Regional education offices need a class kit for coding lessons: a servo rubber band cannon that pupils build themselves and then program. It is a small desktop turret that pans, tilts and shoots one ordinary rubber band on command. Pupils aim it by hand control or by their own code. Kits are bought by yearly tender, as class sets, so a school must be able to replace a worn drive or a broken piece without returning the kit.

Pupils of about twelve build it in a dry classroom with small screwdrivers and a spanner. They don't glue, solder or drill. Existing lessons use an Uno R3 type controller (68.6 x 53.3 mm, headers at 2.54 mm pitch), which the kit includes. School desks may slope, and pupils lean on things.

The maker is a small educational kit firm with 3D printers, a lathe, a router, a laser cutter and a hand press. It has regular suppliers for moulding, sheet metal, circuit boards, electronics and hardware.

| Item | Target or limit |
|---|---|
| Volume | 1,000 kits a year |
| Cost ex works, with cells | 45 euros |
| Pan | at least 70° to each side |
| Tilt | at least 5° down to 35° up |
| Band | 75 mm flat length, 2.4 x 1 mm; pulls 3 N when loaded |
| Press straight down on the turret | 20 N |
| Desk slope without tipping, any aim | 15° |
| Turret base | within 110 x 120 mm |
| Height, barrel level | 120 mm at most |
| Muzzle from the pan axis | 140 mm at most |
| Mass of the whole kit | 450 g at most |
| Supply | 6 V, rechargeable cells, with an off switch |
| Aiming time per charge | 2 hours |

**Design reasoning**

**What the turret has to carry**

The band sets the main load. Two strands of 2.4 x 1 mm share 3 N, which is 3 / 4.8 = 0.63 MPa. I expect that at about 1.7 times the flat length, so the band must span about 126 mm. The other loads are a 20 N press from above and whatever a servo can do when it stalls.

**1. Flat plates, cut without tools**

The structure has 17 plate designs. With a separate mould for each, even at 3,000 euros apiece, the tools alone would cost 51 euros a kit in the first year. Printing would occupy a machine for hours per kit. I choose laser-cut MDF, 3 mm thick except for the trigger lever. Tabs locate the plates, and M3 screws in captive nuts pull the main joints tight. Slots are 3.25 mm wide to absorb scatter in sheet and cut. A broken plate can be cut again from the same file.

**2. One servo type for all three axes**

A 9 g servo gives 0.15 N m at stall and 0.05 N m steadily.

- **Pan:** on a level desk it has only friction and inertia to overcome.
- **Tilt:** the head is estimated at 45 g. Even with all of it 30 mm off the axis, it needs 0.045 x 9.81 x 0.03 = 0.013 N m.
- **Release:** the band needs at most 3 N x 16.8 mm = 0.05 N m, a third of stall.

Stronger metal-geared servos would add cost without need. Two M2 bolts clamp each servo's ears to its plate. On tilt and release a collar also backs the ears.

**3. Pan servo hung under the deck**

A separate ball-bearing turntable would carry a leaning hand well, but it adds cost and height. I hang the servo between base and deck instead. Four M3 x 30 legs leave 23.5 mm clear, and the case ends 11 mm above the table. The servo's own bush guides the turret. A 16 mm nylon washer sits 0.2 mm below the yoke floor and takes a press once that gap closes.

The deck spans 44 mm between legs. Its weakest section is 20.8 mm wide, so 20 N gives (20 x 44 / 4) / (20.8 x 9 / 6) = 7 MPa. Thin MDF bears about 23 MPa in bending.

**4. A yoke that lets the head swing**

The cheeks stand 46 mm apart inside, and the head is 37.2 mm wide. The release servo sticks out to the left and passes over the left cheek. At 40° up its case comes down to 71.2 mm above the table, so that cheek stops at 69.5 mm. The right cheek holds the tilt servo and reaches 81 mm. The rear cross plate is 15.5 mm high. At the front plate's 19.6 mm it would hit the screw heads on the raised head.

**5. The band hooks straight onto the servo's lever**

A separate sear would hold the band without power, but it needs a pivot, a spring and a return motion. Saving those doesn't justify a shot at every power failure, so the bare lever that I put on the release servo's horn is good for trials only. Cocked, it leans back 6°, so the band's pull presses it toward the hub. An 85° forward stroke brings the lever almost into line with the band, which slides off the tip.

The lever stands in the rear half of the head. With the band hooked at the head's front plate, the muzzle would lie about 149 mm from the pan axis, beyond the limit. Here it lies 117 mm away with the barrel level.

**6. An upright blade with a flat support under it**

A box barrel needs more pieces and joints. A single 12 x 3 mm blade resists the band's line of pull but is weak sideways, at 12 x 27 / 12 = 27 mm⁴. A flat support 13 mm wide adds about 540 mm⁴ near the root and 174 mm⁴ near its nose.

A hand on the muzzle overpowers the pan servo at 0.15 / 0.117 = 1.3 N. Even if the blade's two root tabs carried that alone, they would see 1.3 x 94 / 15 = 8 MPa.

**7. Horns used as supplied**

On pan and tilt, the single-arm horn lies flush in the driven plate. A horn plate covers both. One self-tapper grips the arm 13 mm out, where stall gives 0.15 / 0.013 = 11.5 N. Pupils drill nothing.

**8. Power and leads**

Five AA NiMH cells give 6 V. Aiming is estimated at 0.7 A, so 2.0 Ah lasts 2.9 h. AAA cells of 0.8 Ah would last 1.1 h. Five C cells weigh about 400 g, which leaves too little of the 450 g limit.

A shield on the controller gives the servos up to 5.5 V, with a resettable fuse for each. The 250 mm servo leads hang in open loops, and the farthest pose needs about 200 mm.

**Making**

- **MDF plates:** laser cut and left bare. The maker presses eight flanged brass inserts into deck, collars, right cheek and head left wall, because screws there would strip a thread in the sheet.
- **Shield:** two-layer FR4 board, soldered before packing.
- **Bought:** servos with horns, controller, joystick, battery box, cells, band, stick-on feet, screws, nuts, washers and spacers.

**Assembly and service**

1. Fit feet, legs and nuts to the base.
2. Bolt the pan servo under the deck, drive the legs into its inserts, tighten the nuts and lay on the thrust washer.
3. Bolt the tilt servo and its collar to the right cheek, then add the cross plates.
4. Build the head from the barrel backwards. Centre each servo before its horn goes on.
5. Press the head onto the tilt servo, and drive the horn's centre screw through the left wall's pivot hole.
6. Add the yoke floor and left cheek.
7. Press the turret onto the pan servo, and drive its centre screw down through the open head.
8. Stack the shield, connect the leads, sweep the axes, then load a band.

To remove the head, take out the idle pivot's screw and slide the pivot stub into the head. Then undo the tilt horn's centre screw with a thin screwdriver through the pivot holes.

**Check against the brief**

- **Volume, 1,000 a year:** met; no piece needs a dedicated tool, and 1,000 / 250 working days = 4 kits a day, which is 76 plates to cut and 32 inserts to press.
- **Cost, 45 euros:** not costed. Laser-cut sheet, one servo type and standard modules serve it, but bought parts, cutting and packing must be priced before release, with the sear included.
- **Pan:** met, 80° to each side.
- **Tilt:** met, 10° down to 40° up. At 40° up the head's screws still pass the rear cross plate by about 1.5 mm, and the release servo passes the left cheek by 1.7 mm.
- **Band pull, 3 N:** to be tested; holding it takes all of the servo's steady torque, a third of stall, until a sear takes it over.
- **20 N press:** to be tested. The deck is safe by calculation, but the servo's ears, bush and tilt spline are unproven, and the muzzle bears only about 10 N.
- **15° slope:** to be tested; tipping is estimated at 31° in the worst pose.
- **Base:** met, 90 x 100 mm.
- **Height:** met without the sear, 106 mm to the lever's tip; the sear has 14 mm left.
- **Muzzle distance:** met, 120 mm at worst, with the barrel 10° down.
- **Mass:** to be weighed. The estimate is 360 g, 130 g of it in the five NiMH cells.
- **Supply:** met; 6 V, with a slide switch on the battery box.
- **Aiming time:** to be tested; 2.9 h estimated.
- **Building and repair at school:** met; screws, tabs and plugs hold every plate and drive, and only the feet stick on.
- **Controller:** met; Uno R3 type, 68.6 x 53.3 mm with headers at 2.54 mm, and a joystick for hand control.

**A loaded band held only by a live servo**

- A shot only on command is missed: without a sear, a loaded band flies if power fails. Load only with the supply on, and unload before switching off. A sprung sear must carry the band's pull, so that the servo only trips it; its trip force, cost and height have to be worked out.
- Stall protection is missed on the release servo: its fuse must pass the holding current, so a blocked lever may not trip it. The pupil must switch off. With the band off this servo, it must get the same fuse as pan and tilt, which trips at 0.6 A, below the 0.73 A stall. With cells down to 1.0 V each, behind 0.45 ohm, a stall takes only 5 / (5.5 / 0.73 + 0.45) = 0.63 A, so a blocked lever must be tried on low cells.

The model that follows has neither change yet. Both hold up release: no kit goes to a school without them.

**Weak spots still open**
- The barrel is no handle. Its root bears an estimated 4 N sideways, and a press on the muzzle may reach about 10 N, half of the brief's 20 N. The buyer must say whether that press also applies to the barrel; if it does, blade and support must be made stronger, the head needs a stop, as the tilt servo gives way at about 1.3 N there, and the stand needs a desk clamp, as it would tip.
- The shield's converter and fuses still have to be placed on the board layout; the model shows the board without them.

design.py (build123d, millimetres) builds the pieces and their assembly, and ends with product, the parts list, where each made piece names the folder of its shop programs. Its other words: bodies: what moves as one, the first standing still; joins: how the copies of a body hold; joints: a tree, each at 0 in the pose drawn; after: joints that move first; holds_by: the pair that keeps a setting, or hand, or load; stops: copies that meet at the end of a range; cables: drawn only; order: each copy with the way it comes from, and how far; show: about six seconds of the product at work; comes_out: pulls right out; in_place: wound, tied or threaded where it sits; yearly: how many are made in a year; spec: the ratings, loads, sizes and flows of such a product; drives: what moves each axis; tools: tool points with their payload. Part 1 of 2:

FILE: design.py
"""Servo rubber band cannon kit: a pan and tilt turret of laser-cut MDF with a servo trigger."""

import math

from build123d import *


# ---------------------------------------------------------------- pose
PAN_POSE = 14
TILT_POSE = 10
LEVER_LEAN = 6  # the cocked lever leans back, so that the band can't creep off
PAN_LIMIT = 80  # to each side
TILT_DOWN, TILT_UP = -10, 40
RELEASE_STROKE = 85
SHOT = 130  # until the band is clear of the muzzle

# ---------------------------------------------------------------- sheet and its joints
T = 3  # MDF
SLOT_PLAY = 0.25  # takes up the scatter of sheet and cut; the screws draw the joints tight
SLOT_W = T + SLOT_PLAY
LEAD_IN = 0.5  # on every tab
CORNER_R = 1.5
TAB = 6.5  # tabs to both sides of a screw
LONG_TAB = 10  # floor tabs
M3 = 3
M3_CLEAR, M3_BORE = 3.4, 3.2  # in cut plates, and in bought pieces
NUT_AF, NUT_H = 5.5, 2.4  # ISO 4032 M3
NUT_PLAY = 0.3
NUT_NECK = 3.2  # from a plate's edge to its captive nut
T_SLOT_DEPTH = 10
PAN_HEAD_D, PAN_HEAD_H = 5.6, 2.4  # ISO 7045 M3
JOINT_SCREW_L, COLLAR_SCREW_L, SHORT_SCREW_L, LEG_L = 12, 10, 8, 30
INSERT_D, INSERT_L, INSERT_FLANGE_D, INSERT_FLANGE_T = 4, 3, 5.5, 0.5  # M3; legs and collar screws would strip a thread in the sheet itself
INSERT_ROOT_D, INSERT_RIBS, INSERT_PILOT_L = 3.6, 18, 0.7  # a straight knurl behind a plain pilot
INSERT_HOLE = INSERT_D - 0.2  # pressed in before the kit is bagged: the knurl takes the torque, the flange the pull
M2, M2_CLEAR, M2_BORE = 2, 2.4, 2.2

# ---------------------------------------------------------------- 9 g micro servo (SG90 size); z = 0 under its ears
SERVO_L, SERVO_W = 22.8, 12.2
SERVO_DOWN, SERVO_UP = 15.9, 6.8
SERVO_FLOOR = 4.5  # bottom shell
SERVO_NOSE = 6.1  # from the output to the case's nearer end
SERVO_OFFSET = SERVO_L / 2 - SERVO_NOSE  # from the case's middle to the output
EAR_SPAN, EAR_T = 32.3, 2.5
EAR_HOLE_PITCH, EAR_HOLE_D, EAR_SLIT = 27.8, 2, 1.1
EAR_BOLT_L, EAR_BOLT_HEAD_D, EAR_BOLT_HEAD_H = 8, 4, 1.6  # ISO 7045 M2; two clamp each servo by its ears, whatever their thickness
EAR_NUT_W, EAR_NUT_H = 4, 1.2  # DIN 562 M2; no spanner fits beside the case, which keeps a square nut from turning
EAR_WASHER_D, EAR_WASHER_T = 5, 0.5  # DIN 137 M2
BOSS_D, BOSS_H = 11.6, 4
IDLER_COVER_D, IDLER_COVER_X = 5.6, -6.6
BOSS_TOP = SERVO_UP + BOSS_H
SPLINE_D, SPLINE_ROOT_D, SPLINE_TEETH, SPLINE_H = 4.8, 4.4, 21, 3
SPLINE_TOP = BOSS_TOP + SPLINE_H
BUSH_DEPTH = 2
LEAD_Z = 2 - SERVO_DOWN
WIRE_D = 1.1
# The single-arm horn and the 2 mm self-tappers come with each servo, and are used as they are.
HUB_D, HUB_Z, HORN_TOP = 7, BOSS_TOP + 0.5, SPLINE_TOP + 1.2
HUB_HOLE = HUB_D + 0.3
ARM_T, ARM_REACH, ARM_ROOT_W, ARM_TIP_W = 1.5, 17, 5.6, 4
ARM_Z = HORN_TOP - ARM_T
ARM_HOLES, ARM_HOLE_D = (5, 7, 9, 11, 13, 15), 1
HORN_SEAT_Z = HORN_TOP - 0.4  # the recess for a centre screw's head
SMALL_L, SMALL_HEAD_D, SMALL_HEAD_H, SMALL_PILOT = 4, 3.6, 1.4, 1.6  # the short self-tapper
LONG_L, LONG_HEAD_D, LONG_HEAD_H = 8, 4.6, 1.6  # the long one, with a washer head
# On pan and tilt the horn lies flush in a cut-out of the plate that it drives, and a horn plate is screwed over both
DRIVEN_Z = HORN_TOP - T  # the driven plate's near face, 1.2 clear of the gear cover
ARM_SLOT_L, ARM_SLOT_W = ARM_REACH + 0.5, ARM_ROOT_W + 0.4
ARM_SCREW_R = ARM_HOLES[4]
HORN_PLATE_L, HORN_PLATE_W, HORN_PLATE_LOBE_D = 34, 9, 8
HORN_PLATE_HOLES = ((-13, 0), (8, 8))  # along and across the arm; their screws' heads pass the gear cover and the thrust washer
WINDOW_L, WINDOW_W = SERVO_L + 0.5, SERVO_W + 0.5
COLLAR_L, COLLAR_W, COLLAR_R = 38, 27, 1
COLLAR_SCREW_PITCH = 20
SPACER_D, SPACER_L = 6, EAR_T  # the collar backs the ears and seats on these, so that its screws can't snap it
EAR_NOTCH_W = 5  # at both ends of the collar's window, for the lead and the ear bolts' heads

# ---------------------------------------------------------------- stand
FOOT_D, FOOT_H, FOOT_INSET = 10, 3, 12  # taller than the leg heads
BASE_W, BASE_D, BASE_R = 90, 100, 3
BASE_Z = FOOT_H
DECK_W = 51
OPENING_W = 51
LEG_PITCH = 44
DECK_Z = BASE_Z + LEG_L - INSERT_FLANGE_T - T  # the legs end flush in their inserts, and nuts clamp the deck against the flanges
PAN_X = -SERVO_OFFSET
PAN_SERVO_Z = DECK_Z - EAR_T

# ---------------------------------------------------------------- yoke; origin on the pan axis, at table height
YOKE_HALF = 23  # to the cheeks' inner faces
YOKE_FLOOR_Z = PAN_SERVO_Z + DRIVEN_Z
THRUST_BORE, THRUST_D, THRUST_T = 8.4, 16, 1  # on the pan servo's case; a hand that leans on the yoke bears on it and not on the horn
YOKE_FLOOR_D = 49
YOKE_TAB_PITCH = 32
CHEEK_D, CHEEK_Z = 62, 37
RIGHT_CHEEK_H = 44
LEFT_CHEEK_H = 32.5  # the release servo swings over it
CROSS_Y, CROSS_Z = 25, 39.2  # inner faces, lower edges
FRONT_CROSS_H, FRONT_TAB = 19.6, 6
REAR_CROSS_H, REAR_TAB = 15.5, 4  # lower, to clear the raised head
TILT_Y, TILT_Z = 1.5, 63.6
STUB_D, STUB_L = 6, 10  # the idle pivot, a threaded spacer; with its screw out it draws into the head, which then lifts off the tilt servo
STUB_HOLE = STUB_D + 0.4
WAVE_WASHER_D, WAVE_WASHER_T = 7, 0.5  # DIN 137 M3, keeps that screw tight

# ---------------------------------------------------------------- head; origin on the tilt axis
HEAD_HALF = YOKE_HALF + T + EAR_T - HORN_TOP  # to the walls' inner faces
WALL_X = HEAD_HALF + T / 2
WALL_L, WALL_Y = 39, -2  # length and middle
HEAD_FRONT, HEAD_REAR = WALL_Y - WALL_L / 2, WALL_Y + WALL_L / 2  # inner faces
HEAD_W, HEAD_BOTTOM, HEAD_TOP = 37.2, -8.6, 32
HEAD_FLOOR_Z, HEAD_FLOOR_W = -6.5, 20  # narrow enough to clear the horn plate
PAN_ACCESS_D = 8  # for the pan horn's centre screw and its driver
WALL_TOP = 30
WALL_SCREW_Z, WALL_TAB_PITCH = 11.5, 19
RELEASE_Y, RELEASE_Z = WALL_Y + SERVO_OFFSET, 23.5
RELEASE_X = -(HEAD_HALF + T + EAR_T)
LEFT_WALL_TOP = RELEASE_Z + COLLAR_W / 2
ACCESS_D = 4.2  # for a screwdriver to the release horn
LEVER_T = 2  # 2.7 lies between the horn's arm and the gear cover, too little for the 3 mm sheet
LEVER_Z = ARM_Z - LEVER_T
BARREL_X = RELEASE_X + (LEVER_Z + HORN_TOP) / 2  # in the plane of lever and horn
BLADE_L, BLADE_H, BLADE_TOP = 94, 12, 30  # no handle: its root bears about 4 N sideways at the muzzle; the servos give way at about 1.3 N
BLADE_ROOT_L, BLADE_ROOT_H = 22.5, 20
BLADE_SCREW_Z, BLADE_TAB, BLADE_TAB_PITCH = 20.5, 5, 13  # tabs
BLADE_Y = HEAD_FRONT - T  # its root
BLADE_BOTTOM = BLADE_TOP - BLADE_H
NOTCH_W, NOTCH_DEPTH, NOTCH_Z, NOTCH_R = 2.8, 1, 27.2, 0.5
SUPPORT_FROM, SUPPORT_STEP, SUPPORT_TO = 11, 43, 70  # ahead of the blade's root
SUPPORT_W, SUPPORT_NOSE_W = 13, 9
SUPPORT_SCREWS = (34, 59)
SUPPORT_NECK, SUPPORT_SLOT_DEPTH, SUPPORT_POCKET_R = 2.5, 5.5, 0.8
SUPPORT_TAB, SUPPORT_TAB_GAP = 4, 4  # an outer tab stands this far beyond each screw, so that the support bridges the nuts' pockets
SUPPORT_TABS = ((SUPPORT_SCREWS[0] - SUPPORT_TAB_GAP - SUPPORT_TAB / 2, SUPPORT_TAB), (sum(SUPPORT_SCREWS) / 2, LONG_TAB),
                (SUPPORT_SCREWS[1] + SUPPORT_TAB_GAP + SUPPORT_TAB / 2, SUPPORT_TAB))  # middle, length
SUPPORT_PLAY = 0.05  # snug along the barrel: these tabs pass the bending load to the support, about 10 N up or down at the muzzle
LEVER_HUB_D, LEVER_W, LEVER_NECK, LEVER_L = 12, 6, 15.5, 19
# The lever is captive between the horn's arm and the gear cover; its screw cuts a thread in the horn too, and drives the lever in shear, with 7 N.
LEVER_SCREW_R, LEVER_PILOT = ARM_HOLES[1], 1.5  # below the band's lowest seat; the screw ends flush, so nothing on the lever can catch the band
BAND_R = 16.5  # where the band sits on the lever
BAND_W, BAND_T, BAND_BITE = 1.8, 0.8, 0.3  # as stretched; it presses into notch and lever
BAND_PULL = 3  # N, from 75 flat stretched 1.7 times; a third of what stalls the release servo

# ---------------------------------------------------------------- controller and shield; Arduino Uno R3 outline and header places
PITCH, PIN, PIN_OUT, PIN_TAIL, PIN_HOLE = 2.54, 0.64, 6, 3, 1
CONTACT = PIN - 0.04  # the gap in a socket's spring contact
PCB_T = 1.6
SOCKET_H = 8.5
UNO_AT, UNO_TURN, UNO_Z = (29, 146.5), 207.5, 2
UNO_L, UNO_W, UNO_STEP = 68.58, 53.34, 2.54
UNO_HOLES, UNO_HOLE_D = ((13.97, 2.54), (15.24, 50.8), (66.04, 7.62), (66.04, 35.56)), 3.2
UNO_ROWS = {"upper digital": (30.226, 50.8, 10), "lower digital": (54.61, 50.8, 8), "power": (36.83, 2.54, 8), "analogue": (57.15, 2.54, 6)}  # middle, pins
USB_AT, USB_SIZE = (1.8, 38.1), (16.2, 12, 10.8)  # USB-B
JACK_AT, JACK_SIZE, JACK_BORE = (5.2, 7.6), (14, 9, 10.8), 6.4  # 5.5 x 2.1
CHIP_AT, CHIP_SIZE = (46.4, 16.5), (35.5, 10, 7)  # DIP 28 in its socket
CAN_PLACES, CAN_D, CAN_H = ((18, 9), (25, 9)), 6.3, 5.5
SHIELD_Z = UNO_Z + PCB_T + SOCKET_H + PITCH
SHIELD_FROM, SHIELD_TO, SHIELD_R = 9, 66.5, 1
SHIELD_SOCKET_Y = 43.18
SERVO_BANKS = ((25.4, 30.48), (35.56, 30.48), (25.4, 17.78))  # middles; four channels each, rows signal, plus, ground
BANK_PINS = 4
PAN_CHANNEL, TILT_CHANNEL, RELEASE_CHANNEL = (1, 3), (1, 1), (2, 2)  # bank, column
STICK_HEADER_AT, STICK_PINS = (58.42, 30.48), 5
TERMINAL_AT = (17, 7.5)
TERMINAL_PITCH, TERMINAL_FRONT, TERMINAL_BACK, TERMINAL_H = 5, 4, 3.6, 10
TERMINAL_CAGE, TERMINAL_WIRE_Z, TERMINAL_HOLE = 3.8, 2, 1.3
TERMINAL_SCREW_D, TERMINAL_SCREW_L = 2.5, 5
TERMINAL_POLES = (-TERMINAL_PITCH / 2, TERMINAL_PITCH / 2)
PLUG_H = 14

# ---------------------------------------------------------------- joystick module (KY-023 size)
STICK_AT, STICK_TURN = (-62, 82), 60
STICK_L, STICK_W, STICK_Z = 34, 26, 2
STICK_HOLES = (26.5, 20)
GIMBAL_W, GIMBAL_H, GIMBAL_BALL_D = 16, 12, 9
STICK_PIVOT_Z = STICK_Z + PCB_T + 8
STICK_SWING = 20
STICK_PLUG_X = STICK_L / 2 - 1

# ---------------------------------------------------------------- battery box, 5 x AA
CELL_COUNT = 5
BOX_AT, BOX_TURN = (101, 68.5), 108
BOX_L, BOX_W, BOX_H, BOX_WALL = 68, 79, 18.5, 1.6
BOX_LID_T, BOX_SWITCH_BAY = 1.8, 12
BOX_LEAD_Y, BOX_LEAD_Z = (-34, -32), 4
CELL_D, CELL_L, CELL_PIP_D, CELL_PIP_H = 14.3, 50.3, 5.1, 1.2  # IEC HR6
CELL_PITCH, CELL_RIB = 15.2, 0.5
SWITCH_THROW = 3

LOW = (Align.CENTER, Align.CENTER, Align.MIN)
HIGH = (Align.CENTER, Align.CENTER, Align.MAX)


# ================================================================ features that the plates share
def tab(width):
    """A tab on an edge at the origin, pointing to +x."""
    with BuildSketch() as sketch:
        Rectangle(T, width, align=(Align.MIN, Align.CENTER))
        chamfer(sketch.vertices().group_by(Axis.X)[-1], LEAD_IN)
    return sketch.sketch


def t_slot():
    """Screw channel and pocket for an ISO 4032 M3 nut, from an edge at the origin toward -x."""
    with BuildSketch() as sketch:
        Rectangle(T_SLOT_DEPTH, M3_CLEAR, align=(Align.MAX, Align.CENTER))
        with Locations((-NUT_NECK, 0)):
            Rectangle(NUT_H + NUT_PLAY, NUT_AF + NUT_PLAY, align=(Align.MAX, Align.CENTER))
    return sketch.sketch


def short_t_slot():
    """The same where the screw ends with its nut; the pocket's far corners are round, as the blade bends there."""
    with BuildSketch() as sketch:
        Rectangle(SUPPORT_NECK, M3_CLEAR, align=(Align.MAX, Align.CENTER))
        with Locations((-SUPPORT_NECK, 0)):
            Rectangle(SUPPORT_SLOT_DEPTH - SUPPORT_NECK, NUT_AF + NUT_PLAY, align=(Align.MAX, Align.CENTER))
        fillet(sketch.vertices().group_by(Axis.X)[0], SUPPORT_POCKET_R)
    return sketch.sketch


def joint_holes(width, pitch):
    """Two upright slots with a screw hole between them."""
    with BuildSketch() as sketch:
        with GridLocations(0, pitch, 1, 2):
            Rectangle(SLOT_W, width + SLOT_PLAY)
        Circle(M3_CLEAR / 2)
    return sketch.sketch


def servo_window():
    """For a 9 g servo's case; its ear bolts lie too near for closed holes, and stand in notches."""
    with BuildSketch() as sketch:
        Rectangle(WINDOW_L, WINDOW_W)
        SlotCenterToCenter(EAR_HOLE_PITCH, M2_CLEAR)
    return sketch.sketch


def servo_seat(insert_side):
    """The window, an insert's hole on one side of it, and a collar screw's on the other."""
    with BuildSketch() as sketch:
        add(servo_window())
        with Locations((0, insert_side * COLLAR_SCREW_PITCH / 2)):
            Circle(INSERT_HOLE / 2)
        with Locations((0, -insert_side * COLLAR_SCREW_PITCH / 2)):
            Circle(M3_CLEAR / 2)
    return sketch.sketch


def horn_seat(side):
    """Pilot for a horn's hub, room for its arm toward -x, and the horn plate's screw holes, one of them on that side of y."""
    with BuildSketch() as sketch:
        Circle(HUB_HOLE / 2)
        SlotOverall(ARM_SLOT_L, ARM_SLOT_W, align=(Align.MAX, Align.CENTER))
        with Locations(*[(-along, side * aside) for along, aside in HORN_PLATE_HOLES]):
            Circle(M3_CLEAR / 2)
    return sketch.sketch


def cross_plate(height, tab_width):
    with BuildSketch() as sketch:
        Rectangle(2 * YOKE_HALF, height)
        with PolarLocations(YOKE_HALF, 2):
            with GridLocations(0, height - tab_width, 1, 2):
                add(tab(tab_width))
            add(t_slot(), mode=Mode.SUBTRACT)
    return sketch.sketch


def cheek(height):
    """What both cheeks have, in the yoke's y and z."""
    with BuildSketch() as sketch:
        with Locations((0, CHEEK_Z + height / 2)):
            RectangleRounded(CHEEK_D, height, CORNER_R)
        with Locations((-CROSS_Y - T / 2, CROSS_Z + FRONT_CROSS_H / 2)):
            add(joint_holes(FRONT_TAB, FRONT_CROSS_H - FRONT_TAB), mode=Mode.SUBTRACT)
        with Locations((CROSS_Y + T / 2, CROSS_Z + REAR_CROSS_H / 2)):
            add(joint_holes(REAR_TAB, REAR_CROSS_H - REAR_TAB), mode=Mode.SUBTRACT)
        with Locations((0, YOKE_FLOOR_Z + T / 2)), GridLocations(YOKE_TAB_PITCH, 0, 2, 1):
            Rectangle(LONG_TAB + SLOT_PLAY, SLOT_W, mode=Mode.SUBTRACT)
    return sketch.sketch


def head_wall(top):
    """What both walls have, in the head's y and z."""
    with BuildSketch() as sketch:
        with Locations((WALL_Y, HEAD_FLOOR_Z)):
            Rectangle(WALL_L, top - HEAD_FLOOR_Z, align=(Align.CENTER, Align.MIN))
        fillet(sketch.vertices().group_by(Axis.Y)[-1], COLLAR_R)
        with Locations((WALL_Y, WALL_SCREW_Z)), PolarLocations(WALL_L / 2, 2):
            with GridLocations(0, WALL_TAB_PITCH, 1, 2):
                add(tab(TAB))
            add(t_slot(), mode=Mode.SUBTRACT)
    return sketch.sketch


def head_end():
    """What front and rear plate have, in the head's x and z."""
    with BuildSketch() as sketch:
        with Locations((0, HEAD_BOTTOM)):
            RectangleRounded(HEAD_W, HEAD_TOP - HEAD_BOTTOM, CORNER_R, align=(Align.CENTER, Align.MIN))
        with Locations((0, WALL_SCREW_Z)), GridLocations(2 * WALL_X, 0, 2, 1):
            add(joint_holes(TAB, WALL_TAB_PITCH), mode=Mode.SUBTRACT)
        with Locations((0, HEAD_FLOOR_Z + T / 2)):
            Rectangle(LONG_TAB + SLOT_PLAY, SLOT_W, mode=Mode.SUBTRACT)
    return sketch.sketch


# ================================================================ laser-cut plates, each lying flat on z = 0
def make_base():
    with BuildPart() as base:
        with BuildSketch():
            RectangleRounded(BASE_W, BASE_D, BASE_R)
            RectangleRounded(OPENING_W, OPENING_W, BASE_R, rotation=45, mode=Mode.SUBTRACT)
            with GridLocations(LEG_PITCH, LEG_PITCH, 2, 2):
                Circle(M3_CLEAR / 2, mode=Mode.SUBTRACT)
        extrude(amount=T)
    return base.part


def make_deck():
    with BuildPart() as deck:
        with BuildSketch():
            RectangleRounded(DECK_W, DECK_W, BASE_R)
            add(servo_window(), mode=Mode.SUBTRACT)  # for the pan servo
            with GridLocations(LEG_PITCH, LEG_PITCH, 2, 2):
                Circle(INSERT_HOLE / 2, mode=Mode.SUBTRACT)
        extrude(amount=T)
    return deck.part


def make_servo_collar():
    with BuildPart() as collar:
        with BuildSketch():
            RectangleRounded(COLLAR_L, COLLAR_W, COLLAR_R)
            add(servo_seat(1), mode=Mode.SUBTRACT)
            SlotCenterToCenter(EAR_HOLE_PITCH, EAR_NOTCH_W, mode=Mode.SUBTRACT)
        extrude(amount=T)
    return collar.part


def make_horn_plate():
    """The horn's axis at the origin and its arm along +x."""
    lobe_x, lobe_y = HORN_PLATE_HOLES[1]
    with BuildPart() as plate:
        with BuildSketch() as outline:
            RectangleRounded(HORN_PLATE_L, HORN_PLATE_W, CORNER_R)
            with Locations((lobe_x, lobe_y / 2)):
                SlotCenterToCenter(lobe_y, HORN_PLATE_LOBE_D, rotation=90)
            fillet([v for v in outline.vertices() if abs(v.Y - HORN_PLATE_W / 2) < 0.01 and abs(v.X - lobe_x) < HORN_PLATE_LOBE_D / 2 + 0.01], CORNER_R)
            with Locations((0, 0), (ARM_SCREW_R, 0)):
                Circle(M2_CLEAR / 2, mode=Mode.SUBTRACT)
            with Locations(*HORN_PLATE_HOLES):
                Circle(M3_CLEAR / 2, mode=Mode.SUBTRACT)
        extrude(amount=T)
    return plate.part


def make_yoke_floor():
    with BuildPart() as floor:
        with BuildSketch():
            Rectangle(2 * YOKE_HALF, YOKE_FLOOR_D)
            with PolarLocations(YOKE_HALF, 2), GridLocations(0, YOKE_TAB_PITCH, 1, 2):
                add(tab(LONG_TAB))
            add(horn_seat(-1), mode=Mode.SUBTRACT)
        extrude(amount=T)
    return floor.part


def make_front_cross_plate():
    with BuildPart() as plate:
        extrude(cross_plate(FRONT_CROSS_H, FRONT_TAB), amount=T)
    return plate.part


def make_rear_cross_plate():
    with BuildPart() as plate:
        extrude(cross_plate(REAR_CROSS_H, REAR_TAB), amount=T)
    return plate.part


def make_right_cheek():
    with BuildPart() as plate:
        with BuildSketch():
            add(cheek(RIGHT_CHEEK_H))
            with Locations((TILT_Y + SERVO_OFFSET, TILT_Z)):
                add(servo_seat(-1), mode=Mode.SUBTRACT)
        extrude(amount=T)
    return plate.part


def make_left_cheek():
    with BuildPart() as plate:
        with BuildSketch():
            add(cheek(LEFT_CHEEK_H))
            with Locations((TILT_Y, TILT_Z)):
                Circle(M3_CLEAR / 2, mode=Mode.SUBTRACT)  # for the pivot stub's screw
        extrude(amount=T)
    return plate.part


def make_head_front_plate():
    with BuildPart() as plate:
        with BuildSketch():
            add(head_end())
            with Locations((BARREL_X, BLADE_SCREW_Z)):
                add(joint_holes(BLADE_TAB, BLADE_TAB_PITCH), mode=Mode.SUBTRACT)
        extrude(amount=T)
    return plate.part


def make_head_rear_plate():
    with BuildPart() as plate:
        extrude(head_end(), amount=T)
    return plate.part


def make_head_right_wall():
    with BuildPart() as wall:
        with BuildSketch():
            add(head_wall(WALL_TOP))
            add(horn_seat(1), mode=Mode.SUBTRACT)
            with Locations((WALL_Y, RELEASE_Z)), GridLocations(2 * SERVO_OFFSET, 0, 2, 1):
                Circle(ACCESS_D / 2, mode=Mode.SUBTRACT)
        extrude(amount=T)
    return wall.part


def make_head_left_wall():
    with BuildPart() as wall:
        with BuildSketch():
            add(head_wall(LEFT_WALL_TOP))
            with Locations((WALL_Y, RELEASE_Z)):
                add(servo_seat(-1), mode=Mode.SUBTRACT)
            Circle(STUB_HOLE / 2, mode=Mode.SUBTRACT)  # turns on the pivot stub
        extrude(amount=T)
    return wall.part


def make_head_floor():
    with BuildPart() as floor:
        with BuildSketch():
            Rectangle(HEAD_FLOOR_W, WALL_L)
            with PolarLocations(WALL_L / 2, 2, start_angle=90):
                add(tab(LONG_TAB))
            with Locations((0, -TILT_Y - WALL_Y)):
                Circle(PAN_ACCESS_D / 2, mode=Mode.SUBTRACT)
        extrude(amount=T)
    return floor.part


def make_barrel_blade():
    """Its root on x = 0 and its muzzle toward -x; y is the head's z."""
    seat = BLADE_BOTTOM + T  # the support lies in a rebate
    with BuildPart() as blade:
        with BuildSketch() as outline:
            with Locations((0, BLADE_TOP)):
                Rectangle(BLADE_L, BLADE_H, align=Align.MAX)
                Rectangle(BLADE_ROOT_L, BLADE_ROOT_H, align=Align.MAX)
            fillet(outline.vertices().group_by(Axis.X)[0], CORNER_R)
            fillet(outline.vertices().group_by(Axis.Y)[0].sort_by(Axis.X)[0], COLLAR_R)
            with Locations((-BLADE_L, NOTCH_Z)):
                RectangleRounded(2 * NOTCH_DEPTH, NOTCH_W, NOTCH_R, mode=Mode.SUBTRACT)
            with Locations((-BLADE_ROOT_L, seat)):
                Rectangle(SUPPORT_TO + SLOT_PLAY - BLADE_ROOT_L, T, align=Align.MAX, mode=Mode.SUBTRACT)
            for ahead, length in SUPPORT_TABS:
                with Locations(Location((-ahead, seat), -90)):
                    add(tab(length))
            with Locations(*[Location((-ahead, seat), -90) for ahead in SUPPORT_SCREWS]):
                add(short_t_slot(), mode=Mode.SUBTRACT)
            with Locations((0, BLADE_SCREW_Z)):
                with GridLocations(0, BLADE_TAB_PITCH, 1, 2):
                    add(tab(BLADE_TAB))
                add(t_slot(), mode=Mode.SUBTRACT)
        extrude(amount=T)
    return blade.part


def make_barrel_support():
    """The blade's root on y = 0; the fork at its rear end straddles the blade."""
    rear = (Align.CENTER, Align.MAX)
    with BuildPart() as support:
        with BuildSketch() as outline:
            with Locations((0, -SUPPORT_FROM)):
                Rectangle(SUPPORT_W, SUPPORT_STEP - SUPPORT_FROM, align=rear)
                Rectangle(SUPPORT_NOSE_W, SUPPORT_TO - SUPPORT_FROM, align=rear)
            fillet([v for v in outline.vertices().group_by(Axis.Y)[1] if abs(v.X) > SUPPORT_NOSE_W / 2 + LEAD_IN], CORNER_R)
            fillet(outline.vertices().group_by(Axis.Y)[0], CORNER_R)
            Rectangle(SLOT_W, BLADE_ROOT_L + SLOT_PLAY, align=rear, mode=Mode.SUBTRACT)
            for ahead, length in SUPPORT_TABS:
                with Locations((0, -ahead)):
                    Rectangle(SLOT_W, length + SUPPORT_PLAY, mode=Mode.SUBTRACT)
            with Locations(*[(0, -ahead) for ahead in SUPPORT_SCREWS]):
                Circle(M3_CLEAR / 2, mode=Mode.SUBTRACT)
        extrude(amount=T)
    return support.part


def make_trigger_lever():
    """Along +x from its hub; the band sits just above the taper."""
    with BuildPart() as lever:
        with BuildSketch() as outline:
            Polygon((0, -LEVER_HUB_D / 2), (LEVER_NECK, -LEVER_W / 2), (LEVER_L, -LEVER_W / 2), (LEVER_L, LEVER_W / 2), (LEVER_NECK, LEVER_W / 2), (0, LEVER_HUB_D / 2), align=None)
            fillet(outline.vertices().group_by(Axis.X)[-1], CORNER_R)
            Circle(LEVER_HUB_D / 2)
            Circle(HUB_HOLE / 2, mode=Mode.SUBTRACT)
            with Locations((LEVER_SCREW_R, 0)):
                Circle(LEVER_PILOT / 2, mode=Mode.SUBTRACT)
        extrude(amount=LEVER_T)
    return lever.part


# ================================================================ the shield
def along_row(pins):
    return GridLocations(PITCH, 0, pins, 1)


BANK_ROWS = [(x, y + row * PITCH, BANK_PINS) for x, y in SERVO_BANKS for row in (1, 0, -1)]  # signal, plus, ground
SOCKET_ROWS = [(x, SHIELD_SOCKET_Y, pins) for x, _, pins in (UNO_ROWS["upper digital"], UNO_ROWS["lower digital"])]


def make_servo_shield():
    with BuildPart() as board:
        with BuildSketch():
            with Locations((SHIELD_FROM, 0)):
                RectangleRounded(SHIELD_TO - SHIELD_FROM, UNO_W, SHIELD_R, align=Align.MIN)
            for x, y, pins in [*UNO_ROWS.values(), *SOCKET_ROWS, *BANK_ROWS, (*STICK_HEADER_AT, STICK_PINS)]:
                with Locations((x, y)), along_row(pins):
                    Circle(PIN_HOLE / 2, mode=Mode.SUBTRACT)
            with Locations(TERMINAL_AT), GridLocations(0, TERMINAL_PITCH, 1, 2):
                Circle(TERMINAL_HOLE / 2, mode=Mode.SUBTRACT)
        extrude(amount=PCB_T)
    return board.part


# ================================================================ bought: servo
def serration(crest_d, root_d, teeth):
    with BuildSketch() as sketch:
        radii = (crest_d / 2, root_d / 2)
        Polygon(*[Vector(radii[k % 2], 0).rotate(Axis.Z, k * 180 / teeth) for k in range(2 * teeth)], align=None)
    return sketch.sketch


def spline(play=0.0):
    return serration(SPLINE_D + 2 * play, SPLINE_ROOT_D + 2 * play, SPLINE_TEETH)


def make_servo_case():
    with BuildPart() as case:
        with BuildSketch(Plane.XY.offset(-SERVO_DOWN)), Locations((-SERVO_OFFSET, 0)):
            RectangleRounded(SERVO_L, SERVO_W, 0.8)
        extrude(amount=SERVO_DOWN + SERVO_UP)
        chamfer(case.faces().sort_by(Axis.Z)[0].edges(), 0.4)
        for z in (SERVO_FLOOR - SERVO_DOWN, -1):  # seams between the three shells
            with BuildSketch(Plane.XY.offset(z)), Locations((-SERVO_OFFSET, 0)):
                Rectangle(SERVO_L + 1, SERVO_W + 1)
                RectangleRounded(SERVO_L - 0.5, SERVO_W - 0.5, 0.6, mode=Mode.SUBTRACT)
            extrude(amount=0.25, mode=Mode.SUBTRACT)
        with BuildSketch(), Locations((-SERVO_OFFSET, 0)):
            RectangleRounded(EAR_SPAN, SERVO_W, 1)
            with PolarLocations(EAR_HOLE_PITCH / 2, 2):
                Circle(EAR_HOLE_D / 2, mode=Mode.SUBTRACT)
                Rectangle(EAR_SPAN - EAR_HOLE_PITCH, EAR_SLIT, align=(Align.MIN, Align.CENTER), mode=Mode.SUBTRACT)
        extrude(amount=EAR_T)
        with BuildSketch(Plane.XY.offset(SERVO_UP)):
            Circle(BOSS_D / 2)
            with Locations((IDLER_COVER_X, 0)):
                Circle(IDLER_COVER_D / 2)
        extrude(amount=BOSS_H)
        with Locations((0, 0, BOSS_TOP)):
            Cylinder(SPLINE_D / 2 + 0.05, BUSH_DEPTH, align=HIGH, mode=Mode.SUBTRACT)  # the output's bush
        with Locations((-SERVO_OFFSET, 0, -SERVO_DOWN)), GridLocations(SERVO_L - 3.6, SERVO_W - 3.6, 2, 2):
            Cylinder(1, 0.8, align=LOW, mode=Mode.SUBTRACT)  # over the four case screws
        with Locations((SERVO_NOSE, 0, LEAD_Z)):
            Box(3, 3 * WIRE_D + 0.6, WIRE_D + 0.6, mode=Mode.SUBTRACT)  # where the lead comes out
    return case.part


def make_servo_output():
    with BuildPart() as output:
        with Locations((0, 0, BOSS_TOP - BUSH_DEPTH)):
            Cylinder(SPLINE_D / 2, HUB_Z - BOSS_TOP + BUSH_DEPTH, align=LOW)
        extrude(Plane.XY.offset(HUB_Z) * spline(), amount=SPLINE_TOP - HUB_Z)
        with Locations((0, 0, SPLINE_TOP)):
            Cylinder(SMALL_PILOT / 2, SPLINE_H + BUSH_DEPTH, align=HIGH, mode=Mode.SUBTRACT)
    return output.part


def make_single_horn():
    tip = ARM_REACH - ARM_TIP_W / 2
    with BuildPart() as horn:
        with Locations((0, 0, HUB_Z)):
            Cylinder(HUB_D / 2, HORN_TOP - HUB_Z, align=LOW)
        with BuildSketch(Plane.XY.offset(ARM_Z)):
            Polygon((0, -ARM_ROOT_W / 2), (tip, -ARM_TIP_W / 2), (tip, ARM_TIP_W / 2), (0, ARM_ROOT_W / 2), align=None)
            with Locations((tip, 0)):
                Circle(ARM_TIP_W / 2)
            with Locations(*[(r, 0) for r in ARM_HOLES]):
                Circle(ARM_HOLE_D / 2, mode=Mode.SUBTRACT)
        extrude(amount=ARM_T)
        extrude(Plane.XY.offset(HUB_Z) * spline(0.01), amount=SPLINE_TOP - HUB_Z, mode=Mode.SUBTRACT)
        with Locations((0, 0, HORN_TOP)):
            CounterBoreHole(M2_BORE / 2, SMALL_HEAD_D / 2 + 0.4, HORN_TOP - HORN_SEAT_Z)
    return horn.part


# ================================================================ bought: fasteners, feet, band
def make_pan_screw(d, length, head_d=PAN_HEAD_D, head_h=PAN_HEAD_H):
    with BuildPart() as screw:
        Cylinder(head_d / 2, head_h, align=LOW)
        fillet(screw.edges().sort_by(Axis.Z)[-1], 0.55 * head_h)
        Cylinder(d / 2, length, align=HIGH)
        chamfer(screw.edges().sort_by(Axis.Z)[0], 0.12 * d)
        for plane in (Plane.XZ, Plane.YZ):  # cross recess
            with BuildSketch(plane):
                Polygon((-0.12 * head_d, 0.3 * head_h), (0.12 * head_d, 0.3 * head_h), (0.28 * head_d, head_h), (-0.28 * head_d, head_h), align=None)
            extrude(amount=0.11 * d, both=True, mode=Mode.SUBTRACT)
    return screw.part


def make_nut():
    bevel = NUT_H / 6
    with BuildPart() as nut:
        with BuildSketch():
            RegularPolygon(NUT_AF / 2, 6, major_radius=False)
        extrude(amount=NUT_H)
        with BuildSketch(Plane.XZ):
            Polygon((M3 / 2, 0), (NUT_AF / 2, 0), (0.59 * NUT_AF, bevel), (0.59 * NUT_AF, NUT_H - bevel), (NUT_AF / 2, NUT_H), (M3 / 2, NUT_H), align=None)
        revolve(axis=Axis.Z, mode=Mode.INTERSECT)
    return nut.part


def make_square_nut():
    with BuildPart() as nut:
        Box(EAR_NUT_W, EAR_NUT_W, EAR_NUT_H, align=LOW)
        Hole(M2 / 2)
    return nut.part


def make_flanged_insert():
    """Its flange stands on z = 0."""
    with BuildPart() as insert:
        Cylinder(INSERT_FLANGE_D / 2, INSERT_FLANGE_T, align=LOW)
        Cylinder(INSERT_ROOT_D / 2 - 0.02, INSERT_L - INSERT_FLANGE_T, align=HIGH)
        extrude(serration(INSERT_D, INSERT_ROOT_D, INSERT_RIBS), amount=INSERT_L - INSERT_FLANGE_T - INSERT_PILOT_L, dir=(0, 0, -1))
        Hole(M3 / 2)
    return insert.part


def make_ring(d, bore, length, edge=0.0):
    """A washer or round spacer."""
    with BuildPart() as ring:
        Cylinder(d / 2, length, align=LOW)
        if edge:
            chamfer(ring.edges().filter_by(GeomType.CIRCLE), edge)
        Hole(bore / 2)
    return ring.part


def make_foot():
    with BuildPart() as foot:
        Cone(0.42 * FOOT_D, FOOT_D / 2, FOOT_H, align=HIGH)
    return foot.part


# The band runs from the muzzle notch to the lever's rear edge, in the head's coordinates.
BAND_FRONT = Vector(BARREL_X, BLADE_Y - BLADE_L + NOTCH_DEPTH, NOTCH_Z)
BAND_REAR = Vector(BARREL_X, RELEASE_Y, RELEASE_Z) + Vector(0, LEVER_W / 2, BAND_R).rotate(Axis.X, -LEVER_LEAN)
BAND_SPAN = (BAND_REAR - BAND_FRONT).length
BAND_SLOPE = math.degrees(math.asin((BAND_REAR.Z - BAND_FRONT.Z) / BAND_SPAN))


def make_rubber_band():
    front, rear = T / 2, (LEVER_T + ARM_T) / 2
    with BuildPart() as band:
        with BuildSketch():
            inside = Polygon((-front, BAND_BITE), (front, BAND_BITE), (rear, BAND_SPAN - BAND_BITE), (-rear, BAND_SPAN - BAND_BITE), align=None)
            offset(amount=BAND_T)
            add(inside, mode=Mode.SUBTRACT)
        extrude(amount=BAND_W / 2, both=True)
    return band.part


# ================================================================ bought: controller, headers, plugs
def make_controller_board():
    with BuildPart() as board:
        with BuildSketch():
            short = UNO_L - UNO_STEP
            Polygon((0, 0), (short, 0), (short, 2.5), (UNO_L, 5), (UNO_L, 38), (short, 40.5), (short, UNO_W - 1.5), (short - 1.5, UNO_W), (0, UNO_W), align=None)
            with Locations(*UNO_HOLES):
                Circle(UNO_HOLE_D / 2, mode=Mode.SUBTRACT)
        extrude(amount=PCB_T)
        for x, y, pins in UNO_ROWS.values():  # it stands on its soldered tails
            with Locations((x, y)), along_row(pins):
                Box(PIN, PIN, UNO_Z, align=HIGH)
        with Locations(USB_AT, JACK_AT):
            Cylinder(1, UNO_Z, align=HIGH)
    return board.part


def make_controller_sockets():
    with BuildPart() as sockets:
        for x, y, pins in UNO_ROWS.values():
            with Locations((x, y)):
                Box(pins * PITCH, PITCH, SOCKET_H, align=LOW)
                with Locations((0, 0, SOCKET_H)), along_row(pins):
                    Box(CONTACT, CONTACT, PIN_OUT + 0.5, align=HIGH, mode=Mode.SUBTRACT)
        with Locations(CHIP_AT):
            Box(*CHIP_SIZE, align=LOW)
        with Locations(JACK_AT):
            Box(*JACK_SIZE, align=LOW)
        with BuildSketch(Plane.YZ.offset(JACK_AT[0] - JACK_SIZE[0] / 2)), Locations((JACK_AT[1], 6.3)):
            Circle(JACK_BORE / 2)
            Circle(1, mode=Mode.SUBTRACT)
        extrude(amount=9, mode=Mode.SUBTRACT)
    return sockets.part


def make_controller_cans():
    """USB shell and the two supply capacitors."""
    with BuildPart() as cans:
        with Locations(USB_AT):
            Box(*USB_SIZE, align=LOW)
        with BuildSketch(Plane.YZ.offset(USB_AT[0] - USB_SIZE[0] / 2)), Locations((USB_AT[1], USB_SIZE[2] / 2)):
            mouth = Rectangle(8.5, 7.8)
            chamfer(mouth.vertices().group_by(Axis.Y)[-1], 1.5)
            Rectangle(5.6, 3.2, mode=Mode.SUBTRACT)
        extrude(amount=9, mode=Mode.SUBTRACT)
        with Locations(*CAN_PLACES):
            Cylinder(CAN_D / 2, CAN_H, align=LOW)
    return cans.part


def make_header_bar(pins):
    with BuildPart() as bar:
        Box(pins * PITCH, PITCH, PITCH, align=LOW)
        with along_row(pins):
            Box(CONTACT, CONTACT, PITCH, align=LOW, mode=Mode.SUBTRACT)
    return bar.part


def make_header_pins(pins):
    with BuildPart() as part:
        with Locations((0, 0, -PIN_TAIL)), along_row(pins):
            Box(PIN, PIN, PIN_TAIL + PITCH + PIN_OUT, align=LOW)
    return part.part


def make_socket_strip(pins):
    with BuildPart() as strip:
        Box(pins * PITCH, PITCH, SOCKET_H, align=LOW)
        with along_row(pins):
            Box(PIN, PIN, PIN_TAIL, align=HIGH)
        with Locations((0, 0, SOCKET_H)), along_row(pins):
            Box(1, 1, PIN_OUT, align=HIGH, mode=Mode.SUBTRACT)
    return strip.part


def make_plug(ways):
    """Crimp housing for 0.64 square pins at 2.54 pitch; its mouth on z = 0."""
    with BuildPart() as housing:
        Box(ways * PITCH, PITCH - 0.04, PLUG_H, align=LOW)
        with along_row(ways):
            Box(CONTACT, CONTACT, PIN_OUT + 0.5, align=LOW, mode=Mode.SUBTRACT)
            with Locations((0, 0, PLUG_H)):
                Box(1.8, 1.8, 3, align=HIGH, mode=Mode.SUBTRACT)  # the wire's crimp
            with Locations((0, PITCH / 2, 5)):
                Box(1.4, 0.8, 3, mode=Mode.SUBTRACT)  # over the contact's barb
    return housing.part


def make_supply_pin():
    with BuildPart() as pin:
        Box(PITCH, PITCH, PLUG_H, align=LOW)
        Box(PIN, PIN, PIN_OUT, align=HIGH)
        with Locations((0, 0, PLUG_H)):
            Box(1.8, 1.8, 3, align=HIGH, mode=Mode.SUBTRACT)
    return pin.part


def terminal_poles():
    return GridLocations(TERMINAL_PITCH, 0, 2, 1)


def make_terminal_housing():
    with BuildPart() as housing:
        with BuildSketch(Plane.YZ):
            Polygon((-TERMINAL_FRONT, 0), (TERMINAL_BACK, 0), (TERMINAL_BACK, 6.4), (TERMINAL_BACK - 0.4, TERMINAL_H), (1.4 - TERMINAL_FRONT, TERMINAL_H), (-TERMINAL_FRONT, 6.4), align=None)
        extrude(amount=TERMINAL_PITCH, both=True)
        with terminal_poles():
            with Locations((0, -TERMINAL_FRONT, 1.2)):  # room for the clamp, open to the wire
                Box(TERMINAL_CAGE, TERMINAL_FRONT + 2.4, 5.2, align=(Align.CENTER, Align.MIN, Align.MIN), mode=Mode.SUBTRACT)
            with Locations((0, 0, 6)):
                Cylinder(1.9, TERMINAL_H, align=LOW, mode=Mode.SUBTRACT)
            Cylinder(0.55, 4, mode=Mode.SUBTRACT)
    return housing.part


def make_terminal_clamps():
    with BuildPart() as clamps:
        with terminal_poles():
            with Locations((0, 0, 1.2)):
                Box(TERMINAL_CAGE, 4.8, 5.2, align=LOW)
                Cylinder(0.5, 5, align=HIGH)
            with Locations((0, 0, TERMINAL_WIRE_Z)):
                Box(TERMINAL_CAGE - 1.4, 6, 3.2, align=LOW, mode=Mode.SUBTRACT)
            with Locations((0, 0, TERMINAL_WIRE_Z)):
                Cylinder(TERMINAL_SCREW_D / 2, TERMINAL_H, align=LOW, mode=Mode.SUBTRACT)
    return clamps.part


def make_terminal_screw():
    """Its tip on z = 0."""
    with BuildPart() as screw:
        Cylinder(TERMINAL_SCREW_D / 2, TERMINAL_SCREW_L, align=LOW)
        with Locations((0, 0, TERMINAL_SCREW_L)):
            Cylinder(1.8, 1.8, align=LOW)
            with Locations((0, 0, 1.8)):
                Box(4, 0.6, 1.6, mode=Mode.SUBTRACT)
    return screw.part


# ================================================================ bought: joystick and battery box
def make_joystick_module():
    top = STICK_Z + PCB_T
    with BuildPart() as module:
        with BuildSketch(Plane.XY.offset(STICK_Z)):
            RectangleRounded(STICK_L, STICK_W, 1)
            with GridLocations(*STICK_HOLES, 2, 2):
                Circle(M3_BORE / 2, mode=Mode.SUBTRACT)
        extrude(amount=PCB_T)
        with GridLocations(GIMBAL_W, GIMBAL_W, 2, 2):
            Cylinder(0.7, STICK_Z, align=LOW)  # it stands on its soldered tails
        with Locations((0, 0, top)):
            Box(GIMBAL_W, GIMBAL_W, GIMBAL_H, align=LOW)
            with Locations((0, GIMBAL_W / 2), Location((-GIMBAL_W / 2, 0), 90)):
                Box(9.5, 7, GIMBAL_H - 2, align=LOW)  # the two potentiometers
            with Locations((0, -GIMBAL_W / 2)):
                Box(7, 9, 5, align=LOW)  # the push switch
        with Locations((0, 0, STICK_PIVOT_Z)):
            Sphere(GIMBAL_BALL_D / 2 + 0.05, mode=Mode.SUBTRACT)
            Cone(2.5, 6, 5, align=LOW, mode=Mode.SUBTRACT)
        with Locations((STICK_PLUG_X, 0, top)):
            Box(PITCH, STICK_PINS * PITCH, PITCH, align=(Align.MAX, Align.CENTER, Align.MIN))
            with Locations((0, 0, PITCH / 2)), GridLocations(0, PITCH, 1, STICK_PINS):
                Box(PIN_OUT, PIN, PIN, align=(Align.MIN, Align.CENTER, Align.CENTER))
    return module.part


def make_joystick_stick():
    """Ball, stem and thumb cap, about the ball's centre."""
    with BuildPart() as stick:
        with BuildSketch(Plane.XZ) as section:
            Polygon((0, 0), (2, 0), (2, 11), (8, 10.5), (12, 9), (13, 9.5), (9, 13), (4.5, 14.5), (4.5, 17), (10, 18), (10, 21), (0, 21.5), align=None)
            fillet(section.vertices().filter_by(lambda v: v.X > 9 and v.Y > 17), 1)
        revolve(axis=Axis.Z)
        Sphere(GIMBAL_BALL_D / 2)
    return stick.part


def box_lid(play):
    """The lid's dovetail, from the box's -x end to the switch bay."""
    half = BOX_W / 2 - play
    with BuildPart() as lid:
        with BuildSketch(Plane.YZ.offset(-BOX_L / 2)):
            Polygon((1 - half, BOX_H - BOX_LID_T), (half - 1, BOX_H - BOX_LID_T), (half - 2, BOX_H), (2 - half, BOX_H), align=None)
        extrude(amount=BOX_L - BOX_SWITCH_BAY - play)
    return lid.part


CELL_X = BOX_WALL + (CELL_L - BOX_L) / 2 + 1  # the cells' middle
SWITCH_X = (BOX_L - BOX_SWITCH_BAY) / 2


def make_battery_box():
    with BuildPart() as case:
        with BuildSketch():
            RectangleRounded(BOX_L, BOX_W, 1.5)
        extrude(amount=BOX_H)
        fillet(case.faces().sort_by(Axis.Z)[0].edges(), 0.8)
        with Locations((CELL_X, 0, BOX_WALL)):
            Box(CELL_L + 2, CELL_COUNT * CELL_PITCH - CELL_RIB, BOX_H, align=LOW, mode=Mode.SUBTRACT)
        with Locations((CELL_X, 0, BOX_WALL)), GridLocations(0, CELL_PITCH, 1, CELL_COUNT - 1):
            Box(CELL_L + 2, CELL_RIB, CELL_D * 0.6, align=LOW)  # ribs between the cells
        with Locations((CELL_X, 0, BOX_WALL + CELL_D / 2)), GridLocations(CELL_L + 1, CELL_PITCH, 2, CELL_COUNT):
            Box(1, 7, 7)  # the contacts, as the cells press them
        add(box_lid(0), mode=Mode.SUBTRACT)
        with Locations((SWITCH_X, 0, BOX_H)):
            Box(3.6, 5 + SWITCH_THROW, 3.4, mode=Mode.SUBTRACT)
        with Locations(*[Location((BOX_L / 2, y, BOX_LEAD_Z), (0, 90, 0)) for y in BOX_LEAD_Y]):
            Cylinder(0.9, 6, mode=Mode.SUBTRACT)  # where the leads come out
    return case.part


def make_battery_lid():
    with BuildPart() as lid:
        add(box_lid(0.1))
        with Locations((10 - BOX_L / 2, 0, BOX_H)), GridLocations(2, 0, 5, 1):
            Box(0.8, 0.4 * BOX_W, 1, mode=Mode.SUBTRACT)  # grip for the thumb
    return lid.part


def make_power_switch():
    with BuildPart() as knob:
        Box(3.4, 5, 3.4)
        with Locations((0, 0, 1.7)):
            Box(4, 1, 1.2, mode=Mode.SUBTRACT)
    return knob.part


def make_cell():
    with BuildPart() as cell:
        Cylinder(CELL_D / 2, CELL_L - CELL_PIP_H, align=LOW)
        chamfer(cell.edges().filter_by(GeomType.CIRCLE), 0.4)
        Cylinder(CELL_PIP_D / 2, CELL_L, align=LOW)
    return cell.part


# ================================================================ places
def across(x, y=0, z=0):
    """A plate that stands along y, with its left face at x."""
    return Location(Plane((x, y, z), x_dir=(0, 1, 0), z_dir=(1, 0, 0)))


def facing(y, z=0):
    """A plate that faces the front, with its rear face at y."""
    return Location(Plane((0, y, z), x_dir=(1, 0, 0), z_dir=(0, -1, 0)))


def aimed(at, out, corners):
    """A screw or nut: its z along out, and a nut's corners toward corners."""
    return Location(Plane(at, x_dir=corners, z_dir=out))


def point(frame, *at):
    return [round(v, 3) for v in (frame * Pos(*at)).position]


def way(frame, *along):
    return [round(v, 5) for v in (frame * Pos(*along)).position - frame.position]


FLIP = Rot(180, 0, 0)
STAND = Location()
YOKE = Pos(PAN_X, 0, 0) * Rot(0, 0, PAN_POSE)
HEAD = YOKE * Pos(0, TILT_Y, TILT_Z) * Rot(-TILT_POSE, 0, 0)
PAN_SERVO = Pos(PAN_X, 0, PAN_SERVO_Z) * Rot(0, 0, 180)
TILT_SERVO = YOKE * aimed((YOKE_HALF + T + EAR_T, TILT_Y, TILT_Z), (-1, 0, 0), (0, -1, 0))
RELEASE_SERVO = HEAD * across(RELEASE_X, RELEASE_Y, RELEASE_Z)
SERVOS = (PAN_SERVO, TILT_SERVO, RELEASE_SERVO)
COLLARS = [servo * Pos(-SERVO_OFFSET, 0) for servo in (TILT_SERVO, RELEASE_SERVO)]
PAN_HORN = PAN_SERVO * Rot(0, 0, PAN_POSE)
TILT_HORN = TILT_SERVO * Rot(0, 0, TILT_POSE)
RELEASE_HORN = RELEASE_SERVO * Rot(0, 0, 90 - LEVER_LEAN)
HORNS = (PAN_HORN, TILT_HORN, RELEASE_HORN)
BAND = HEAD * Pos(BAND_FRONT) * Rot(BAND_SLOPE, 0, 0)
PIVOT = YOKE * across(-YOKE_HALF, TILT_Y, TILT_Z)
UNO = Pos(*UNO_AT, UNO_Z) * Rot(0, 0, UNO_TURN)
SHIELD = Pos(0, 0, SHIELD_Z - UNO_Z) * UNO
SHIELD_TOP = SHIELD * Pos(0, 0, PCB_T)
TERMINAL = SHIELD_TOP * Pos(*TERMINAL_AT) * Rot(0, 0, -90)
SUPPLY_PINS = [TERMINAL * Pos(x, -TERMINAL_FRONT, TERMINAL_WIRE_Z + PIN / 2) * Rot(90, 0, 0) for x in TERMINAL_POLES]
STICK = Pos(*STICK_AT) * Rot(0, 0, STICK_TURN)
STICK_PLUGS = (SHIELD_TOP * Pos(*STICK_HEADER_AT, PITCH), STICK * across(STICK_PLUG_X, 0, STICK_Z + PCB_T + PITCH / 2))
BOX = Pos(*BOX_AT) * Rot(0, 0, BOX_TURN)

LEGS = GridLocations(LEG_PITCH, LEG_PITCH, 2, 2).locations
FEET = GridLocations(BASE_W - 2 * FOOT_INSET, BASE_D - 2 * FOOT_INSET, 2, 2).locations
# Each T-slot joint has its origin on the slotted plate's edge and its z toward the screw's head.
CROSS_SCREWS = ((-CROSS_Y - T / 2, CROSS_Z + FRONT_CROSS_H / 2), (CROSS_Y + T / 2, CROSS_Z + REAR_CROSS_H / 2))
YOKE_JOINTS = [YOKE * aimed((side * YOKE_HALF, y, z), (side, 0, 0), (0, 1, 0)) for y, z in CROSS_SCREWS for side in (1, -1)]
HEAD_JOINTS = [HEAD * aimed((x, WALL_Y + end * WALL_L / 2, WALL_SCREW_Z), (0, end, 0), (1, 0, 0)) for x in (WALL_X, -WALL_X) for end in (-1, 1)]
BLADE_JOINT = HEAD * aimed((BARREL_X, BLADE_Y, BLADE_SCREW_Z), (0, 1, 0), (1, 0, 0))
SUPPORT_JOINTS = [HEAD * aimed((BARREL_X, BLADE_Y - ahead, BLADE_BOTTOM + T), (0, 0, -1), (1, 0, 0)) for ahead in SUPPORT_SCREWS]

# A collar's upper screw comes from inside; the lower one is turned round, so that a screwdriver reaches it
COLLAR_JOINTS = [place * Pos(0, side * COLLAR_SCREW_PITCH / 2, EAR_T / 2) * turn for place in COLLARS for side, turn in ((1, Rot()), (-1, FLIP))]
EAR_JOINTS = [servo * Pos(side * EAR_HOLE_PITCH / 2 - SERVO_OFFSET, 0) for servo in SERVOS for side in (1, -1)]
HORN_PLATES = [place * Pos(0, 0, HORN_TOP) for place in (PAN_HORN, TILT_HORN)]
HORN_PLATE_JOINTS = [place * Pos(*hole) for place in HORN_PLATES for hole in HORN_PLATE_HOLES]
LEVER_JOINT = RELEASE_HORN * Pos(LEVER_SCREW_R, 0, HORN_TOP)
CELLS = [BOX * Pos(CELL_X, (k - (CELL_COUNT - 1) / 2) * CELL_PITCH, BOX_WALL + CELL_D / 2) * Rot(0, 90 * (-1) ** k, 0) * Pos(0, 0, -CELL_L / 2) for k in range(CELL_COUNT)]


def on_shield(rows):
    return [SHIELD_TOP * Pos(x, y) for x, y, _ in rows]


def under_shield(pins):
    return [SHIELD * Pos(x, y) * FLIP for x, y, count in UNO_ROWS.values() if count == pins]


def channel(bank, column):
    """A servo plug's place; its x runs from ground to signal."""
    x, y = SERVO_BANKS[bank]
    return SHIELD_TOP * Pos(x + (column - (BANK_PINS - 1) / 2) * PITCH, y, PITCH) * Rot(0, 0, 90)


SERVO_PLUGS = [channel(*which) for which in (PAN_CHANNEL, TILT_CHANNEL, RELEASE_CHANNEL)]

if __name__ == "__main__":
    collar, horn_plate, case, output, horn = make_servo_collar(), make_horn_plate(), make_servo_case(), make_servo_output(), make_single_horn()
    nut, foot, cell, supply_pin = make_nut(), make_foot(), make_cell(), make_supply_pin()
    leg, joint_screw, collar_screw, short_screw = (make_pan_screw(M3, length) for length in (LEG_L, JOINT_SCREW_L, COLLAR_SCREW_L, SHORT_SCREW_L))
    horn_screw = make_pan_screw(M2, SMALL_L, SMALL_HEAD_D, SMALL_HEAD_H)
    long_screw = make_pan_screw(M2, LONG_L, LONG_HEAD_D, LONG_HEAD_H)
    ear_bolt = make_pan_screw(M2, EAR_BOLT_L, EAR_BOLT_HEAD_D, EAR_BOLT_HEAD_H)
    ear_nut, ear_washer = make_square_nut(), make_ring(EAR_WASHER_D, M2_BORE, EAR_WASHER_T)
    insert, spacer = make_flanged_insert(), make_ring(SPACER_D, M3_BORE, SPACER_L, 0.2)
    bar = {ways: make_header_bar(ways) for ways in (4, 5, 6, 8, 10)}
    pins = {ways: make_header_pins(ways) for ways in bar}
    servo_plug, stick_plug, terminal_screw = make_plug(3), make_plug(STICK_PINS), make_terminal_screw()
    assembly = Compound(children=[
        Pos(0, 0, BASE_Z) * make_base(),  # Base-1
        Pos(0, 0, DECK_Z) * make_deck(),  # Deck-1
        *[Pos(0, 0, BASE_Z) * place * foot for place in FEET],  # Foot
        *[Pos(0, 0, BASE_Z) * place * FLIP * leg for place in LEGS],  # Leg screw
        *[Pos(0, 0, z) * place * nut for z in (BASE_Z + T, DECK_Z - NUT_H) for place in LEGS],  # Nut
        *[Pos(0, 0, DECK_Z + T) * place * insert for place in LEGS],  # Flanged insert
        *[place * case for place in SERVOS],  # Servo case
        *[place * output for place in HORNS],  # Servo output
        *[place * Pos(0, 0, -T) * collar for place in COLLARS],  # Servo collar
        *[place * Pos(0, 0, EAR_T / 2 + T) * collar_screw for place in COLLAR_JOINTS],  # Collar screw
        *[place * Pos(0, 0, EAR_T / 2 - SPACER_L) * spacer for place in COLLAR_JOINTS],  # Collar spacer
        *[place * FLIP * Pos(0, 0, EAR_T / 2 + T) * insert for place in COLLAR_JOINTS],  # Flanged insert
        *[place * horn for place in HORNS],  # Single horn
        *[place * horn_plate for place in HORN_PLATES],  # Horn plate
        *[place * Pos(r, 0, T) * long_screw for place in HORN_PLATES for r in (ARM_SCREW_R, 0)],  # Long horn screw
        *[place * FLIP * Pos(0, 0, T) * collar_screw for place in HORN_PLATE_JOINTS],  # Horn plate screw
        RELEASE_HORN * Pos(0, 0, HORN_SEAT_Z) * horn_screw,  # Horn screw-1
        LEVER_JOINT * Pos(0, 0, EAR_WASHER_T) * horn_screw,  # Horn screw-2
        LEVER_JOINT * ear_washer,  # Lever washer-1
        *[place * FLIP * ear_bolt for place in EAR_JOINTS],  # Ear bolt
        *[place * Pos(0, 0, EAR_T + T) * ear_washer for place in EAR_JOINTS],  # Ear washer
        *[place * Pos(0, 0, EAR_T + T + EAR_WASHER_T) * ear_nut for place in EAR_JOINTS],  # Ear nut
        PAN_SERVO * Pos(0, 0, BOSS_TOP) * make_ring(THRUST_D, THRUST_BORE, THRUST_T),  # Thrust washer-1
        YOKE * Pos(0, 0, YOKE_FLOOR_Z) * make_yoke_floor(),  # Yoke floor-1
        YOKE * across(YOKE_HALF) * make_right_cheek(),  # Right cheek-1
        YOKE * across(-YOKE_HALF - T) * make_left_cheek(),  # Left cheek-1
        YOKE * facing(-CROSS_Y, CROSS_Z + FRONT_CROSS_H / 2) * make_front_cross_plate(),  # Front cross plate-1
        YOKE * facing(CROSS_Y + T, CROSS_Z + REAR_CROSS_H / 2) * make_rear_cross_plate(),  # Rear cross plate-1
        HEAD * facing(HEAD_FRONT) * make_head_front_plate(),  # Head front plate-1
        HEAD * facing(HEAD_REAR + T) * make_head_rear_plate(),  # Head rear plate-1
        HEAD * across(HEAD_HALF) * make_head_right_wall(),  # Head right wall-1
        HEAD * across(-HEAD_HALF - T) * make_head_left_wall(),  # Head left wall-1
        HEAD * Pos(0, WALL_Y, HEAD_FLOOR_Z) * make_head_floor(),  # Head floor-1
        HEAD * across(BARREL_X - T / 2, BLADE_Y) * make_barrel_blade(),  # Barrel blade-1
        HEAD * Pos(BARREL_X, BLADE_Y, BLADE_BOTTOM) * make_barrel_support(),  # Barrel support-1
        RELEASE_HORN * Pos(0, 0, LEVER_Z) * make_trigger_lever(),  # Trigger lever-1
        BAND * make_rubber_band(),  # Rubber band-1
        *[place * Pos(0, 0, T) * joint_screw for place in (*YOKE_JOINTS, *HEAD_JOINTS, BLADE_JOINT)],  # Joint screw
        *[place * Pos(0, 0, -NUT_NECK - NUT_H) * nut for place in (*YOKE_JOINTS, *HEAD_JOINTS, BLADE_JOINT)],  # Nut
        *[place * Pos(0, 0, T) * short_screw for place in SUPPORT_JOINTS],  # Short screw
        *[place * Pos(0, 0, -SUPPORT_NECK - NUT_H) * nut for place in SUPPORT_JOINTS],  # Nut
        *[place * Pos(0, 0, T) * nut for place in HORN_PLATE_JOINTS],  # Nut
